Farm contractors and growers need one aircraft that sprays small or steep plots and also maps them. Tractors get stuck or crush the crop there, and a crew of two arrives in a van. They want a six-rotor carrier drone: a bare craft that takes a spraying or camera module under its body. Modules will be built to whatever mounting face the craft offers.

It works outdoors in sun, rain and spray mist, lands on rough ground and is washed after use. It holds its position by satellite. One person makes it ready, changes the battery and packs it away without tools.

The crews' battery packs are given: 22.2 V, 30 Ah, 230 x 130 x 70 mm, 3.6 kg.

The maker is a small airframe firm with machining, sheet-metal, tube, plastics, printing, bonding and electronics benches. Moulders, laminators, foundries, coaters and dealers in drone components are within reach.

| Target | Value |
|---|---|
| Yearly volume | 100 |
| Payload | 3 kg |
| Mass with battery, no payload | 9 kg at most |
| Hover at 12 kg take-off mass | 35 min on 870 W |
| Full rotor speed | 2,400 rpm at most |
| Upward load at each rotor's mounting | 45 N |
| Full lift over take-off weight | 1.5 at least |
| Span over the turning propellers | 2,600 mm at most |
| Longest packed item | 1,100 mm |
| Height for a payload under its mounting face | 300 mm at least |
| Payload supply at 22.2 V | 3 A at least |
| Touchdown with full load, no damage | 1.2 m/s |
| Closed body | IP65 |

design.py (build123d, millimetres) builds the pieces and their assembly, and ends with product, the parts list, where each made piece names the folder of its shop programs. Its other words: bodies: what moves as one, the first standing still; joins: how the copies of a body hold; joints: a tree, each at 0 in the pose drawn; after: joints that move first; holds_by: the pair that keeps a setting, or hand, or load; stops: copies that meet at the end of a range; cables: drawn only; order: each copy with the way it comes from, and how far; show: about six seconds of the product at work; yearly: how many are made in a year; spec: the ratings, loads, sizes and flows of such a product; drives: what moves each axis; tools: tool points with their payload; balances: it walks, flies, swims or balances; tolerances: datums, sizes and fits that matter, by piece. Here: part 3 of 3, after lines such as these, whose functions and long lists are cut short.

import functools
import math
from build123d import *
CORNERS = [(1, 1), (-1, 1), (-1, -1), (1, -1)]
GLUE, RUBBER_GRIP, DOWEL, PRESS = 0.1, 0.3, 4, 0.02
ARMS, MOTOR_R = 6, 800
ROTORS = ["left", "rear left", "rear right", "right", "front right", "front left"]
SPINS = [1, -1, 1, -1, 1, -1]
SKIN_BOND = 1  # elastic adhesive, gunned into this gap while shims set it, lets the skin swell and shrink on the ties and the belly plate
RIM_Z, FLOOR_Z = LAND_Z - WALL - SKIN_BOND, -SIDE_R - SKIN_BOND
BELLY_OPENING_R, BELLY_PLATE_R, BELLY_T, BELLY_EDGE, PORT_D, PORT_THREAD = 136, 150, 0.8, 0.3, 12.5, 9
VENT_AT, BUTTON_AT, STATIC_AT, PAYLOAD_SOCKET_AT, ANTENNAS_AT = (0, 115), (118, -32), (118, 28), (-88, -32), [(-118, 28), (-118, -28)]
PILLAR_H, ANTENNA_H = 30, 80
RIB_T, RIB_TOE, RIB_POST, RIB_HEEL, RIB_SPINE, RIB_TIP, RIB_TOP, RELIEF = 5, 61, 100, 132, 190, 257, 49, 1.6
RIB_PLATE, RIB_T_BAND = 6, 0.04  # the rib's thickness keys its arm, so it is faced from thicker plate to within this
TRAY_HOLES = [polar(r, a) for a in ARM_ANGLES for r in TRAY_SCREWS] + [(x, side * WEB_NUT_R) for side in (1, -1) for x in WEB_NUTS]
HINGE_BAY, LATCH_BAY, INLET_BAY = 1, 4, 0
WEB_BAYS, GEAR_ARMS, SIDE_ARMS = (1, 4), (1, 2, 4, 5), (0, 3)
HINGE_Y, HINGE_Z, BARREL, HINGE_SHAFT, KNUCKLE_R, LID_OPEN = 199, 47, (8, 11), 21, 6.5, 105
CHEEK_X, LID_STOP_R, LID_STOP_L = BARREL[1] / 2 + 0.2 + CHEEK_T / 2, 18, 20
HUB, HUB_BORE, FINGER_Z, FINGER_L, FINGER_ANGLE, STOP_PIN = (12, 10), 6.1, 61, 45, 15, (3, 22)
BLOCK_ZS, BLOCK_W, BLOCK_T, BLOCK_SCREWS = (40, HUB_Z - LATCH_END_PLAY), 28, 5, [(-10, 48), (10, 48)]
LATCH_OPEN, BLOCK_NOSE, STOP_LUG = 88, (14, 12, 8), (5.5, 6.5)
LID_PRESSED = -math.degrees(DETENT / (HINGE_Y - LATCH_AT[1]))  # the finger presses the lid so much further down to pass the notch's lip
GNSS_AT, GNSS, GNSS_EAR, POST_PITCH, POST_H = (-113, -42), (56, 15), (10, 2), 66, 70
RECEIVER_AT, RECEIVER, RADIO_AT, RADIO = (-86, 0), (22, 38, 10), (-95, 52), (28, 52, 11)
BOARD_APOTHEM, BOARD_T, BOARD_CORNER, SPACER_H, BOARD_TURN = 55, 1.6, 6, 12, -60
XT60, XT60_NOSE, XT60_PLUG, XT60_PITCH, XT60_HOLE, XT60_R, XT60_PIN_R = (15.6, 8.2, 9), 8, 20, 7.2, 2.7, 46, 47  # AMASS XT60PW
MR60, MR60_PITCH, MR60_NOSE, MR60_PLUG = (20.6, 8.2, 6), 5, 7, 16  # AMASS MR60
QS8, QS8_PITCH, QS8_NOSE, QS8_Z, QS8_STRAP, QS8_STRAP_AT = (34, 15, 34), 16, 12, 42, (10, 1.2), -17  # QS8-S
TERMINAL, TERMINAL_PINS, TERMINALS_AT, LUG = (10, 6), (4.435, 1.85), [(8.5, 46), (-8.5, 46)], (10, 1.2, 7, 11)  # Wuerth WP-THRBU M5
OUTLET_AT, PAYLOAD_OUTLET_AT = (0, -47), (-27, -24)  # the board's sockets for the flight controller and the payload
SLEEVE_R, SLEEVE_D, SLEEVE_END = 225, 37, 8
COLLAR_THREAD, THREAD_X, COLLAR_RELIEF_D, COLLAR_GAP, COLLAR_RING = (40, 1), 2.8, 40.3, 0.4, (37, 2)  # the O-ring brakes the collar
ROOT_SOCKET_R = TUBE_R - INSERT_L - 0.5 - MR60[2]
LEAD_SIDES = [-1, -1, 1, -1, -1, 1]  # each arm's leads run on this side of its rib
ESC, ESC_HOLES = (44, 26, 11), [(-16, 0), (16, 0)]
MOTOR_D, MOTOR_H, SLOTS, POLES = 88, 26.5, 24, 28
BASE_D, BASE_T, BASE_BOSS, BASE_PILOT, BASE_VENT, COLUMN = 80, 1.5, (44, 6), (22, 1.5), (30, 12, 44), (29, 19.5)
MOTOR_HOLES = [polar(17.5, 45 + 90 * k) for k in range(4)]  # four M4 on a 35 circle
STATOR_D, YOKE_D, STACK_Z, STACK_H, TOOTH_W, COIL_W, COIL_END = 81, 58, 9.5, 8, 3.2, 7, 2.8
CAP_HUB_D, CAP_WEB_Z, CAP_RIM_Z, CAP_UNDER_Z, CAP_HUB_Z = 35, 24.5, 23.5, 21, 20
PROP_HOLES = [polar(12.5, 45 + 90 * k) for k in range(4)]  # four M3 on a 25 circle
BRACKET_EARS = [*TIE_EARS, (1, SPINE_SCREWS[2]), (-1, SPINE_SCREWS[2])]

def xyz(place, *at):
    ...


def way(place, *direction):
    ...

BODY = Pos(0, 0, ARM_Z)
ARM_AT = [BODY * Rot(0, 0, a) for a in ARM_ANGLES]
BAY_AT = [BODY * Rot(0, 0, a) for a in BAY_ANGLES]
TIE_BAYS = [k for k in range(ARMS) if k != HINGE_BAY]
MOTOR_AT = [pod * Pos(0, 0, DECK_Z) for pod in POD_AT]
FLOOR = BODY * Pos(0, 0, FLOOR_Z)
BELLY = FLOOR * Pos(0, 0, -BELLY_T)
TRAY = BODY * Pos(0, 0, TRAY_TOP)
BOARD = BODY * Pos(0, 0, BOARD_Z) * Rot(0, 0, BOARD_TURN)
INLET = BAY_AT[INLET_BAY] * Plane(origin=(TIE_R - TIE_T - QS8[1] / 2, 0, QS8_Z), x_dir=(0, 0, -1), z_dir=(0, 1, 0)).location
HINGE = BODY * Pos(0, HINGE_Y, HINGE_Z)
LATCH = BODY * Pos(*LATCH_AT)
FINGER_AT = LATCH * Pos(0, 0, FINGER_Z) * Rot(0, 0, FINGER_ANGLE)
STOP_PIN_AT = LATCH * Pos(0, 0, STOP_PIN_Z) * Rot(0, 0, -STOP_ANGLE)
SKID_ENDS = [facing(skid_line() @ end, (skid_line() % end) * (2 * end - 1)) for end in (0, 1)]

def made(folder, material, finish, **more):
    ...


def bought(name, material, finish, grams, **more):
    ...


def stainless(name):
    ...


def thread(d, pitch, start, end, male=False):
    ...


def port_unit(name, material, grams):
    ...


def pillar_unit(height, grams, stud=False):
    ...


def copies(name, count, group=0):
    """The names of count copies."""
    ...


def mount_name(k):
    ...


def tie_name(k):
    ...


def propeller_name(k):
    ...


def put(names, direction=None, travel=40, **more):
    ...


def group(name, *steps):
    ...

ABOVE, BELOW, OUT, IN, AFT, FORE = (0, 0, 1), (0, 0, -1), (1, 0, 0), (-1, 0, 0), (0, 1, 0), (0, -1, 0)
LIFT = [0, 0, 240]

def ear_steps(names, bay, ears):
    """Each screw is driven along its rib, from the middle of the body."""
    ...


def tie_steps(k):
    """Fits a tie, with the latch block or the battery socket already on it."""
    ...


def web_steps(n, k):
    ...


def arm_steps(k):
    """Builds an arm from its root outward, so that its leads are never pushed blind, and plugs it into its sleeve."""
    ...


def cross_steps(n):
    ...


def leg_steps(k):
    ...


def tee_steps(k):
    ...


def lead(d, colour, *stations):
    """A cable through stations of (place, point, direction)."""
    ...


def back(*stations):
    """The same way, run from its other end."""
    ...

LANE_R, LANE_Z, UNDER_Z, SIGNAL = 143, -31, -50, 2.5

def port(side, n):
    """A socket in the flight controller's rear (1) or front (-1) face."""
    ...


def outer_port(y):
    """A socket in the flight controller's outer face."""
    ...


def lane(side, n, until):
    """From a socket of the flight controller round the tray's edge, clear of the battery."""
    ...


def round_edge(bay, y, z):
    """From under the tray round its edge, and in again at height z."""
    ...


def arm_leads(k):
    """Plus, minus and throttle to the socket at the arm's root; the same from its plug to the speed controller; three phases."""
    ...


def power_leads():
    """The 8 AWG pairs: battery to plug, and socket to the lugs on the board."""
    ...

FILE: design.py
def signal_leads():
    on_board, in_port = BOARD_T + 4, PORT_THREAD - BELLY_T
    radio, receiver = TRAY * Pos(*RADIO_AT), TRAY * Pos(*RECEIVER_AT)
    return [
        lead(3, "grey", (BOARD, (*OUTLET_AT, on_board), ABOVE), (BODY, (-26, -30, -46), (0.95, -0.3, 0)), (BODY, (62, -52, -47), (0.95, -0.3, 0)),
             *round_edge(5, -12, -12), *back(port(-1, 3))),
        lead(SIGNAL, "grey", (FLOOR, (*BUTTON_AT, 17), ABOVE), *round_edge(5, 36, -20)[:2], *back(outer_port(-20))),
        lead(3.5, "white", (FLOOR, (*STATIC_AT, 13), ABOVE), *round_edge(0, -44, -20)[:2], *back(outer_port(14))),
        lead(3, "black", (BOARD, (*PAYLOAD_OUTLET_AT, on_board + 4), ABOVE), (BODY, (-46, 2, -43), (-0.8, -0.6, 0)),
             (FLOOR, (PAYLOAD_SOCKET_AT[0] + 1.5, PAYLOAD_SOCKET_AT[1], in_port), BELOW)),
        lead(SIGNAL, "grey", *lane(-1, 2, 122), *back(*round_edge(3, 4, -20)[:2]), (BODY, (-102, -50, UNDER_Z), (0.7, 0.7, 0)),
             (FLOOR, (PAYLOAD_SOCKET_AT[0] - 2, PAYLOAD_SOCKET_AT[1], in_port), BELOW)),
        lead(SIGNAL, "grey", *lane(1, 3, 122), (radio, (0, RADIO[1] / 2, 6), FORE)),
        lead(SIGNAL, "grey", *lane(1, 4, 162), (receiver, (-RECEIVER[0] / 2, 8, 6), OUT)),
        lead(3, "grey", *lane(-1, 4, 142), (TRAY, (GNSS_AT[0] - 18, GNSS_AT[1] - 6, POST_H), ABOVE)),
        lead(2, "black", (FLOOR, (*ANTENNAS_AT[0], in_port), ABOVE), *round_edge(2, 32, -28), (radio, (-RADIO[0] / 2, -12, 6), OUT)),
        lead(2, "black", (FLOOR, (*ANTENNAS_AT[1], in_port), ABOVE), *round_edge(3, -40, -28), (receiver, (0, -RECEIVER[1] / 2, 6), AFT)),
    ]


ALLOY, HARD_ALLOY, SHEET_ALLOY = "aluminium 6061-T6", "aluminium 7075-T6", "aluminium 5052-H32"
BLACK = "#1c1c1f anodised"
MOTOR = "brushless outrunner motor 8108, 150 rpm/V, 22.2 V 500 W, balanced, with preloaded bearings"
FRICTION_HINGE = "torque hinge insert 8 x 11, 1 N m, with knurled barrel and shaft"
ELASTIC_BOND = f"elastic polyurethane adhesive sealant, 45 Shore A, on primer, line of {SKIN_BOND} mm"
M3X6 = stainless("ISO7380 M3x6")
EACH = range(ARMS)
TONGUE = ((ROOT_SOCKET_R + SLEEVE_R) / 2, (MR60[0] + SLEEVE_D) / 4)

product = {
    "name": "Hexacopter drone",
    "yearly": 100,
    "pieces": {
        "Body shell": made("body_shell", "PA6", "#ece8e8 paint"),
        "Lid": made("lid", "PC", "#ece8e8 paint"),
        "Lid ring": made("lid_ring", HARD_ALLOY, "aluminium"),
        "Lid beam": made("lid_beam", ALLOY, "aluminium"),
        "Lid gasket": made("lid_gasket", "foam", "dark grey plastic"),
        "Keeper": made("keeper", "stainless steel 304", "stainless steel"),
        "Lid screw with locking patch": M3X6,
        "Gooseneck": made("gooseneck", HARD_ALLOY, "aluminium"),
        "Friction hinge barrel": bought(FRICTION_HINGE, "stainless steel", "stainless steel", 3),
        "Friction hinge shaft": bought(FRICTION_HINGE, "stainless steel", "stainless steel", 2),
        "Hinge cheek": made("hinge_cheek", HARD_ALLOY, "aluminium"),
        "Lid stop pin": stainless(f"ISO2338 {DOWEL}x{LID_STOP_L}"),
        "Hinge screw with thread lock": M3X6,
        "Latch rod": made("latch_rod", ALLOY, "aluminium"),
        "Latch hub": made("latch_hub", ALLOY, "aluminium"),
        "Latch finger": stainless(f"ISO2338 {DOWEL}x{FINGER_L}"),
        "Stop pin": bought("spring pin ISO 8752 3 x 22", "stainless steel", "stainless steel", 0.8),
        "Thrust washer": stainless("ISO7089 M6"),
        "Latch block": made("latch_block", "PA12", "grey plastic"),
        "Block screw": stainless("ISO7380 M3x12"),
        "Block nut": stainless("ISO10511 M3"),
        "Latch grommet": bought("EPDM sealing grommet for a 10 hole and a 6 rod", "rubber", "black rubber", 0.5),
        "Rib": made("rib", HARD_ALLOY, "aluminium"),
        "Jaw ring": made("jaw_ring", HARD_ALLOY, "aluminium"),
        "Wall tie": made("wall_tie", SHEET_ALLOY, "aluminium"),
        "Tie screw with thread lock": M3X6,
        "Hinge bracket": made("hinge_bracket", SHEET_ALLOY, "aluminium"),
        "Bracket screw with thread lock": M3X6,
        "Rim bond": bought(f"{ELASTIC_BOND}, strip", "rubber", "black rubber", 1),
        "Cross web": made("cross_web", SHEET_ALLOY, "aluminium"),
        "Web nut": stainless("CLINCH M3"),
        "Web screw with thread lock": M3X6,
        "Belly plate": made("belly_plate", ALLOY, BLACK),
        "Belly bond": bought(f"{ELASTIC_BOND}, ring", "rubber", "black rubber", 15),
        "Belly screw with thread seal": M3X6,
        "Payload pillar": pillar_unit(PILLAR_H, 2.1, stud=True),
        "Membrane vent": port_unit("membrane vent", "PA6", 2),
        "Arming button": port_unit("arming push button switch 5 V 50 mA", "PA6", 6),
        "Static port": port_unit("static pressure port with rain cap and hose barb", "PA6", 2),
        "Payload socket": port_unit("panel socket, 5 poles, 4 A, with cap", "PA6", 6),
        "Telemetry antenna": port_unit("bulkhead whip antenna 868 MHz", "TPU", 8),
        "Control antenna": port_unit("bulkhead dipole antenna 2.4 GHz", "TPU", 8),
        "Port nut": bought("nylon panel nut M12 x 1.5", "PA6", "black plastic", 0.5, threads=[thread(12, 1.5, (0, 0, 0), (0, 0, 3))]),
        "Board spacer": pillar_unit(SPACER_H, 0.7),
        "Spacer screw with thread seal": M3X6,
        "Power board": made("power_board", "FR4", "green plastic"),
        "Board screw": M3X6,
        "Board terminal": bought("through-hole screw terminal M5, WP-THRBU 74650195", "brass", "tin", 4.3,
                                 threads=[thread(5, 0.8, (0, 0, TERMINAL[1]), (0, 0, 0))]),
        "Cable lug": bought("crimp ring lug M5 for 8 AWG", "copper", "tin", 2.5),
        "Lug screw with locking patch": stainless("ISO7380 M5x6"),
        "Arm socket": bought("XT60PW-F board socket 60 A", "PA6", "yellow plastic", 4),
        "Arm plug": bought("XT60 plug 60 A", "PA6", "yellow plastic", 3.5),
        "Battery socket": bought("QS8-S cable connector, craft's half, 150 A", "PA6", "black plastic", 25),
        "Battery plug": bought("QS8-S anti-spark cable connector, battery's half, 150 A", "PA6", "black plastic", 28),
        "Socket strap": bought("hook-and-loop cable strap 10 x 130", "fabric", "black plastic", 1),
        "Equipment tray": made("equipment_tray", ALLOY, "aluminium"),
        "Tray screw with thread lock": M3X6,
        "Grip pad": bought("firm anti-slip sponge strip 10 x 4, self-adhesive", "foam", "black rubber", 3),
        "Guard pad": bought("firm anti-slip sponge strip 10 x 4, self-adhesive, cut to 70", "foam", "black rubber", 1),
        "End pad": bought("firm sponge strip 14 x 2, self-adhesive", "foam", "black rubber", 0.8),
        "Battery": bought("lithium polymer battery 6S 22.2 V 30 Ah with protection board and thermistor", "lithium polymer", "#2a3550 plastic", 3600),
        "Battery strap": bought("hook-and-loop webbing strap 20 x 500", "fabric", "#b02020 plastic", 8),
        "Damper": bought("rubber damping ball 14 x 12", "silicone", "blue rubber", 1.5),
        "Damper plate": made("damper_plate", ALLOY, "aluminium"),
        "Foam tape": bought("double-sided foam tape 1 mm", "foam", "grey plastic", 1),
        "Flight controller": bought("flight controller 5 V 2.5 W with gyros, accelerometers and a ported barometer", "ABS", "#d06a1c plastic", 45),
        "Antenna post": pillar_unit(POST_H, 4.7),
        "Post screw with thread lock": M3X6,
        "Satellite receiver": bought("GNSS receiver with compass 5 V 0.3 W", "ABS", "black plastic", 32),
        "Receiver screw with nylon patch": M3X6,
        "Control receiver": bought("2.4 GHz control receiver 5 V 0.5 W, self-adhesive", "ABS", "dark grey plastic", 10),
        "Telemetry radio": bought("telemetry radio 5 V 0.5 W, self-adhesive", "ABS", "dark grey plastic", 22),
        "Root sleeve": made("root_sleeve", ALLOY, BLACK, threads=[thread(*COLLAR_THREAD, (THREAD_X, 0, 0), (SLEEVE_END, 0, 0), True)]),
        "Collar ring": {"bought": "ORING 37x2"},
        "Lock collar": made("lock_collar", ALLOY, BLACK, threads=[thread(*COLLAR_THREAD, (THREAD_X, 0, 0), (SLEEVE_END, 0, 0))]),
        "Ferrule": made("ferrule", ALLOY, BLACK),
        "Root socket": bought("MR60 three-pole socket 30 A", "PA6", "yellow plastic", 3.5),
        "Root plug": bought("MR60 three-pole plug 30 A", "PA6", "yellow plastic", 3.5),
        "Arm seal": {"bought": "ORING 31.5x2"},
        "Arm tube": bought("roll-wrapped carbon tube 35 x 33, cut to 523", "carbon fibre", "#1c1c1f plastic", 87),
        "Tube insert": made("tube_insert", "PA12", "grey plastic"),
        "Motor mount": made("motor_mount", ALLOY, BLACK),
        "Nose motor mount": made("motor_mount", ALLOY, "#dc1f2e anodised"),
        "Clamp screw with thread lock": {"bought": "ISO4762 M3x14", "finish": "#232326 zinc flake"},
        "Locating screw with thread lock": M3X6,
        "Grommet": bought("cable grommet for a 16 hole", "rubber", "black rubber", 1),
        "Phase grommet": bought("oval cable grommet for a 14 x 6 slot", "rubber", "black rubber", 0.3),
        "Mount cover": made("mount_cover", ALLOY, BLACK),
        "Speed controller": bought("potted brushless speed controller 6S 40 A, sensorless, current limit set to 22 A", "aluminium", "#30343a paint", 35,
                                   threads=[thread(3, 0.5, (x, y, 0), (x, y, 6.5)) for x, y in ESC_HOLES]),
        "Controller screw with thread lock": M3X6,
        "Cover screw with thread lock": M3X6,
        "Motor screw with thread lock": stainless("ISO7380 M4x8"),
        "Stator": bought(MOTOR, "aluminium", "#22262a paint", 118, threads=[thread(4, 0.7, (x, y, 0), (x, y, BASE_BOSS[1])) for x, y in MOTOR_HOLES]),
        "Winding": bought(MOTOR, "copper", "copper", 38),
        "Motor shaft": bought(MOTOR, "stainless steel", "stainless steel", 12),
        "Motor bell": bought(MOTOR, "aluminium", BLACK, 82, threads=[thread(3, 0.5, (x, y, MOTOR_H), (x, y, CAP_HUB_Z)) for x, y in PROP_HOLES]),
        "Propeller CCW": bought("carbon propeller 29 x 9.5 in, anticlockwise, balanced", "carbon fibre", "#454447 plastic", 95),
        "Propeller CW": bought("carbon propeller 29 x 9.5 in, clockwise, balanced", "carbon fibre", "#454447 plastic", 95),
        "Hub screw with thread lock": {"bought": "ISO10642 M3x14", "finish": "#232326 zinc flake"},
        "Saddle": made("saddle", "PA12", "light grey plastic"),
        "Saddle screw with thread seal": stainless("ISO7380 M3x12"),
        "Cross tube": made("cross_tube", ALLOY, "aluminium"),
        "Saddle bolt": stainless("ISO7380 M4x40"),
        "Saddle nut": stainless("ISO10511 M4"),
        "Strut": made("strut", HARD_ALLOY, "aluminium"),
        "Strut bolt": stainless("ISO7380 M4x30"),
        "Strut nut": stainless("ISO10511 M4"),
        "Skid tee": made("skid_tee", "PA12", "light grey plastic"),
        "Tee bolt": stainless("ISO7380 M3x16"),
        "Tee nut": stainless("ISO10511 M3"),
        "Skid": made("skid", ALLOY, "aluminium"),
        "Skid plug": bought("ribbed end plug for 18 tube", "TPE", "black rubber", 1),
    },
    "bodies": {
        "frame": ["Body shell-1"],
        "lid": ["Lid-1", "Lid ring-1", "Lid beam-1", "Lid gasket-1", "Keeper-1", "Gooseneck-1", "Friction hinge barrel-1",
                *copies("Lid screw with locking patch", 4)],
        "latch": ["Latch rod-1", "Latch hub-1", "Latch finger-1", "Stop pin-1"],
        **{f"{ROTORS[k]} rotor": [f"Motor bell-{k + 1}", f"Motor shaft-{k + 1}", propeller_name(k), *copies("Hub screw with thread lock", 4, k)] for k in EACH},
    },
    "joins": [
        ["Lid ring-1", "Lid-1", "glue"], ["Lid gasket-1", "Lid ring-1", "glue"], ["Friction hinge barrel-1", "Gooseneck-1", "press"],
        *[[pin, cheek, "press"] for pin in ("Friction hinge shaft-1", "Lid stop pin-1") for cheek in copies("Hinge cheek", 2)],
        ["Latch finger-1", "Latch hub-1", "press"], ["Latch finger-1", "Latch rod-1", "press"], ["Stop pin-1", "Latch rod-1", "press"],
        ["Latch grommet-1", "Body shell-1", "snap"],
        *[[name, "Body shell-1", "glue"] for name in ("Belly bond-1", *copies("Rim bond", 6), *copies("Root sleeve", 6))],
        ["Belly bond-1", "Belly plate-1", "glue"], *[[f"Rim bond-{k + 1}", "Hinge bracket-1" if k == HINGE_BAY else tie_name(k), "glue"] for k in EACH],
        *[[name, "Belly plate-1", "glue"] for name in copies("Rib", 6) + copies("Cross web", 2)],
        *[[f"Cross web-{n + 1}", f"Rib-{k + step}", "glue"] for n, k in enumerate(WEB_BAYS) for step in (1, 2)],
        *[[name, f"Cross web-{n + 1}", "press"] for n in (0, 1) for name in copies("Web nut", 3, n)],

        *[[name, piece, "snap"] for name in copies("Damper", 4) for piece in ("Equipment tray-1", "Damper plate-1")],
        # The straps are closed by hook and loop
        *[[name, piece, "tie"] for name in copies("Battery strap", 2) for piece in ("Equipment tray-1", "Battery-1")],
        *[["Socket strap-1", piece, "tie"] for piece in (tie_name(INLET_BAY), "Battery socket-1")],
        # These are stuck by tape and peel off
        ["Foam tape-1", "Damper plate-1", "glue"], ["Flight controller-1", "Foam tape-1", "glue"],
        *[[name, "Equipment tray-1", "glue"] for name in ("Control receiver-1", "Telemetry radio-1")],
        *[[name, "Equipment tray-1", "glue"] for kind in ("Grip", "Guard", "End") for name in copies(f"{kind} pad", 2)],
        # Plugs hold by their sprung contacts and pull out by hand
        ["Battery plug-1", "Battery socket-1", "press"],
        *[[f"{name} socket-{k + 1}", f"{name} plug-{k + 1}", "press"] for name in ("Arm", "Root") for k in EACH],
        # The pins of these aren't drawn
        *[[name, "Power board-1", "solder"] for name in copies("Arm socket", 6) + copies("Board terminal", 2)],
        # Toughened structural epoxy; each sleeve cures on a mandrel that is keyed like an arm
        *[[f"{a}-{k + 1}", f"{b}-{k + 1}", "glue"] for k in EACH for a, b in (
            ("Root sleeve", "Rib"), ("Jaw ring", "Rib"), ("Root sleeve", "Jaw ring"), ("Root socket", "Rib"),
            ("Root plug", "Tube insert"), ("Tube insert", "Arm tube"), ("Ferrule", "Arm tube"))],
        *[join for k in EACH for join in (
            [mount_name(k), f"Arm tube-{k + 1}", "clamp"], [f"Grommet-{k + 1}", mount_name(k), "snap"], [f"Phase grommet-{k + 1}", mount_name(k), "snap"])],
        *[[f"Skid tee-{k + 1}", tube, "clamp"] for k, (i, _) in enumerate(CORNERS) for tube in (f"Strut-{k + 1}", f"Skid-{1 if i > 0 else 2}")],
        *[[name, f"Skid-{k + 1}", "press"] for k in (0, 1) for name in copies("Skid plug", 2, k)],
    ],
    "joints": [
        *[{"name": ROTORS[k], "type": "hinge", "on": "frame", "moves": f"{ROTORS[k]} rotor", "at": xyz(MOTOR_AT[k], 0, 0, STACK_Z), "axis": [0, 0, SPINS[k]]} for k in EACH],
        {"name": "lid", "type": "hinge", "on": "frame", "moves": "lid", "at": xyz(HINGE, 0, 0, 0), "axis": [-1, 0, 0], "range": [LID_PRESSED, LID_OPEN],
         "after": {"latch": LATCH_OPEN}, "holds_by": ["Friction hinge barrel-1", "Friction hinge shaft-1"]},
        {"name": "latch", "type": "hinge", "on": "frame", "moves": "latch", "at": xyz(LATCH, 0, 0, BLOCK_ZS[1]), "axis": [0, 0, 1], "range": [0, LATCH_OPEN],
         "after": {"lid": LID_PRESSED}, "holds_by": ["Latch finger-1", "Keeper-1"]},
    ],
    "stops": [{"joint": "lid", "at": LID_PRESSED, "between": ["Lid gasket-1", "Body shell-1"]},
              {"joint": "lid", "at": LID_OPEN, "between": ["Gooseneck-1", "Lid stop pin-1"]},
              *[{"joint": "latch", "at": at, "between": ["Stop pin-1", "Latch block-1"]} for at in (0, LATCH_OPEN)]],
    "drives": [{"joint": ROTORS[k], "by": [f"Stator-{k + 1}", f"Motor bell-{k + 1}"], "rated": 1.0, "peak": 1.5, "speed": 2400 * 6, "brake": False} for k in EACH],
    "tools": [{"on": "Belly plate-1", "at": xyz(BELLY, 0, 0, 0), "payload_kg": 3}],
    "balances": True,
    "tolerances": {"Rib": {"general": "ISO 2768-mK", "datums": [[*TONGUE, -RIB_T / 2], [RIB_POST, FLOOR_Z, 0], [RIB_SPINE, 0, 0]],
                           "features": [{"at": [*TONGUE, RIB_T / 2], "place": RIB_T_BAND}]}},
    # 22.2 V rail: battery, 39 to 45 A in loaded hover and 132 A at peak; anti-spark plug (the hard isolation), 8 AWG pair, lugs, shunts on the power board.
    #   Each motor: an XT60 socket of the board, a 14 AWG pair to the MR60 socket at the arm's root, a 14 AWG pair in the arm,
    #   its speed controller, which limits it to 22 A, and three phase leads.
    #   Payload: the board's outlet with its 4 A fuse, and a lead to the payload socket.
    # 5 V rail: the board's converter, 3 A; one lead takes it to the flight controller, with the current and voltage signals.
    #   From the flight controller: a throttle lead through each MR60's third pole to its speed controller, and a lead each to the satellite
    #   receiver with its compass, the control receiver, the telemetry radio, the payload socket and the arming button.
    # The arming button is the ground crew's safety switch: it cuts all six throttle outputs and starts nothing.
    #   The motors are started and stopped from the transmitter, by a pilot who stands clear.
    # A coaxial lead runs from each radio to its antenna under the belly, and a hose from the static port to the barometer.
    # The motors are sensorless and have no brake, encoder or fan.
    # Signal plugs, the bullet plugs on the speed controllers' leads and cable ties aren't drawn
    "cables": [*power_leads(), *signal_leads(), *[cable for k in EACH for cable in arm_leads(k)]],
    "order": [
        put("Body shell-1"),
        *[step for k in EACH for step in (group(f"rib {k + 1}", put(f"Rib-{k + 1}"), put(f"Root socket-{k + 1}", way(ARM_AT[k], *OUT), 60),
                                                put(f"Jaw ring-{k + 1}", way(ARM_AT[k], *OUT))),
                                          put(f"@rib {k + 1}", path=[way(ARM_AT[k], -100, 0, 0), LIFT]))],
        put("Belly plate-1", BELOW), put(copies("Belly screw with thread seal", 6) + copies("Payload pillar", 4), BELOW),
        put(copies("Saddle", 2), BELOW), put(copies("Saddle screw with thread seal", 8), BELOW),
        *[step for n, k in enumerate(WEB_BAYS) for step in web_steps(n, k)],
        *[step for k in TIE_BAYS for step in tie_steps(k)],
        group("hinge", put("Hinge bracket-1"), put("Gooseneck-1", FORE, 60), put(["Friction hinge barrel-1", "Friction hinge shaft-1"], OUT),
              put("Hinge cheek-1", OUT), put("Lid stop pin-1", IN), put("Hinge cheek-2", IN), put(copies("Hinge screw with thread lock", 4), FORE)),
        put("@hinge", path=[[0, -50, 0], LIFT]), *ear_steps(copies("Bracket screw with thread lock", 4), HINGE_BAY, BRACKET_EARS),
        *[put(f"Root sleeve-{k + 1}", way(ARM_AT[k], *OUT), 120) for k in EACH],
        put(["Belly bond-1", *copies("Rim bond", 6)], in_place="poured"),
        put([f"{name}-1" for name in ("Membrane vent", "Arming button", "Static port", "Payload socket", "Telemetry antenna", "Control antenna")], BELOW),
        put(copies("Port nut", 6), ABOVE, 180),
        put(copies("Board spacer", 4), ABOVE, 180), put(copies("Spacer screw with thread seal", 4), BELOW),
        *[step for n in (0, 1) for step in cross_steps(n)],
        *[step for k in range(4) for step in leg_steps(k)],
        *[step for k in (0, 1) for step in (
            put(f"Skid-{k + 1}", FORE, 560), put(f"Skid plug-{2 * k + 1}", AFT), put(f"Skid plug-{2 * k + 2}", way(SKID_ENDS[1], *ABOVE)))],
        *[step for k in range(4) for step in tee_steps(k)],
        group("board", put("Power board-1"), put(copies("Arm socket", 6) + copies("Board terminal", 2), ABOVE)),
        put("@board", ABOVE, 180), put(copies("Board screw", 4), ABOVE, 180),
        put(copies("Cable lug", 2), ABOVE, 180), put(copies("Lug screw with locking patch", 2), ABOVE, 180),
        *[put(f"Arm plug-{k + 1}", path=[way(ARM_AT[k], XT60_NOSE + 1, 0, 0), way(ARM_AT[k], 0, 10 * LEAD_SIDES[k], 0), LIFT]) for k in EACH],
        group("tray", put("Equipment tray-1"), put(copies("Damper", 4), ABOVE), put("Damper plate-1", ABOVE), put("Foam tape-1", ABOVE),
              put("Flight controller-1", ABOVE), put(["Control receiver-1", "Telemetry radio-1", *copies("Antenna post", 2)], ABOVE),
              put(copies("Post screw with thread lock", 2), BELOW), put("Satellite receiver-1", ABOVE), put(copies("Receiver screw with nylon patch", 2), ABOVE),
              put(copies("Grip pad", 2) + copies("End pad", 2), ABOVE), put(copies("Battery strap", 2), in_place="threaded")),
        put("@tray", ABOVE, 180), put(copies("Tray screw with thread lock", len(TRAY_HOLES)), ABOVE, 140), put(copies("Guard pad", 2), ABOVE, 140),
        put("Battery-1", ABOVE, 160), put("Battery plug-1", path=[way(INLET, 0, 0, QS8_NOSE + 1), way(BAY_AT[INLET_BAY], -15, 0, 0), LIFT]),
        put("Latch grommet-1", BELOW), put("Thrust washer-1", path=[[0, 0, -STOP_LUG[1] - 1], [0, 20, 0], LIFT]), put("Latch rod-1", BELOW, 180),
        put("Stop pin-1", path=[way(STOP_PIN_AT, -30, 0, 0), [0, 10, 0], LIFT]), put("Latch hub-1", ABOVE),
        group("rim", put("Lid ring-1"), put(["Lid gasket-1", "Keeper-1"], BELOW), put("Lid beam-1", ABOVE), put(copies("Lid screw with locking patch", 2, 1), ABOVE)),
        put("@rim", ABOVE), put(copies("Lid screw with locking patch", 2), ABOVE),
        put("Latch finger-1", path=[way(FINGER_AT, FINGER_L, 0, 0), LIFT]), put("Lid-1", ABOVE, 80),
        *[step for k in EACH for step in arm_steps(k)],
        *[step for k in EACH for step in (put(propeller_name(k), ABOVE), put(copies("Hub screw with thread lock", 4, k), ABOVE))],
    ],
    "show": [
        {"move": {"lid": LID_PRESSED}, "seconds": 0.1},
        {"move": {"latch": LATCH_OPEN}, "seconds": 0.3},
        {"move": {"lid": LID_OPEN}, "seconds": 0.9},
        {"move": {"lid": LID_PRESSED}, "seconds": 0.9},
        {"move": {"latch": 0}, "seconds": 0.3},
        {"move": {"lid": 0}, "seconds": 0.1},
        {"move": {name: 360 for name in ROTORS}, "seconds": 1.2},
        {"move": {name: 3240 for name in ROTORS}, "seconds": 3, "steady": True},
    ],
    # With its PA6 skin and alloy frame this craft weighs 10.3 kg; with the full 3 kg it hovers on 1,000 W for 30 min
    # IP65 is meant for the closed body; the motors are open and their mounts are drained
    "spec": {"grams": 9000, "volts": 22.2, "watts": 870, "run_hours": 0.58, "ip": 65, "use": "outdoor", "rpm": 2400,
             "loads": [{"on": mount_name(k), "newtons": 45, "way": [0, 0, 1], "at": xyz(MOTOR_AT[k], 0, 0, 0)} for k in (0, 4)]},
}
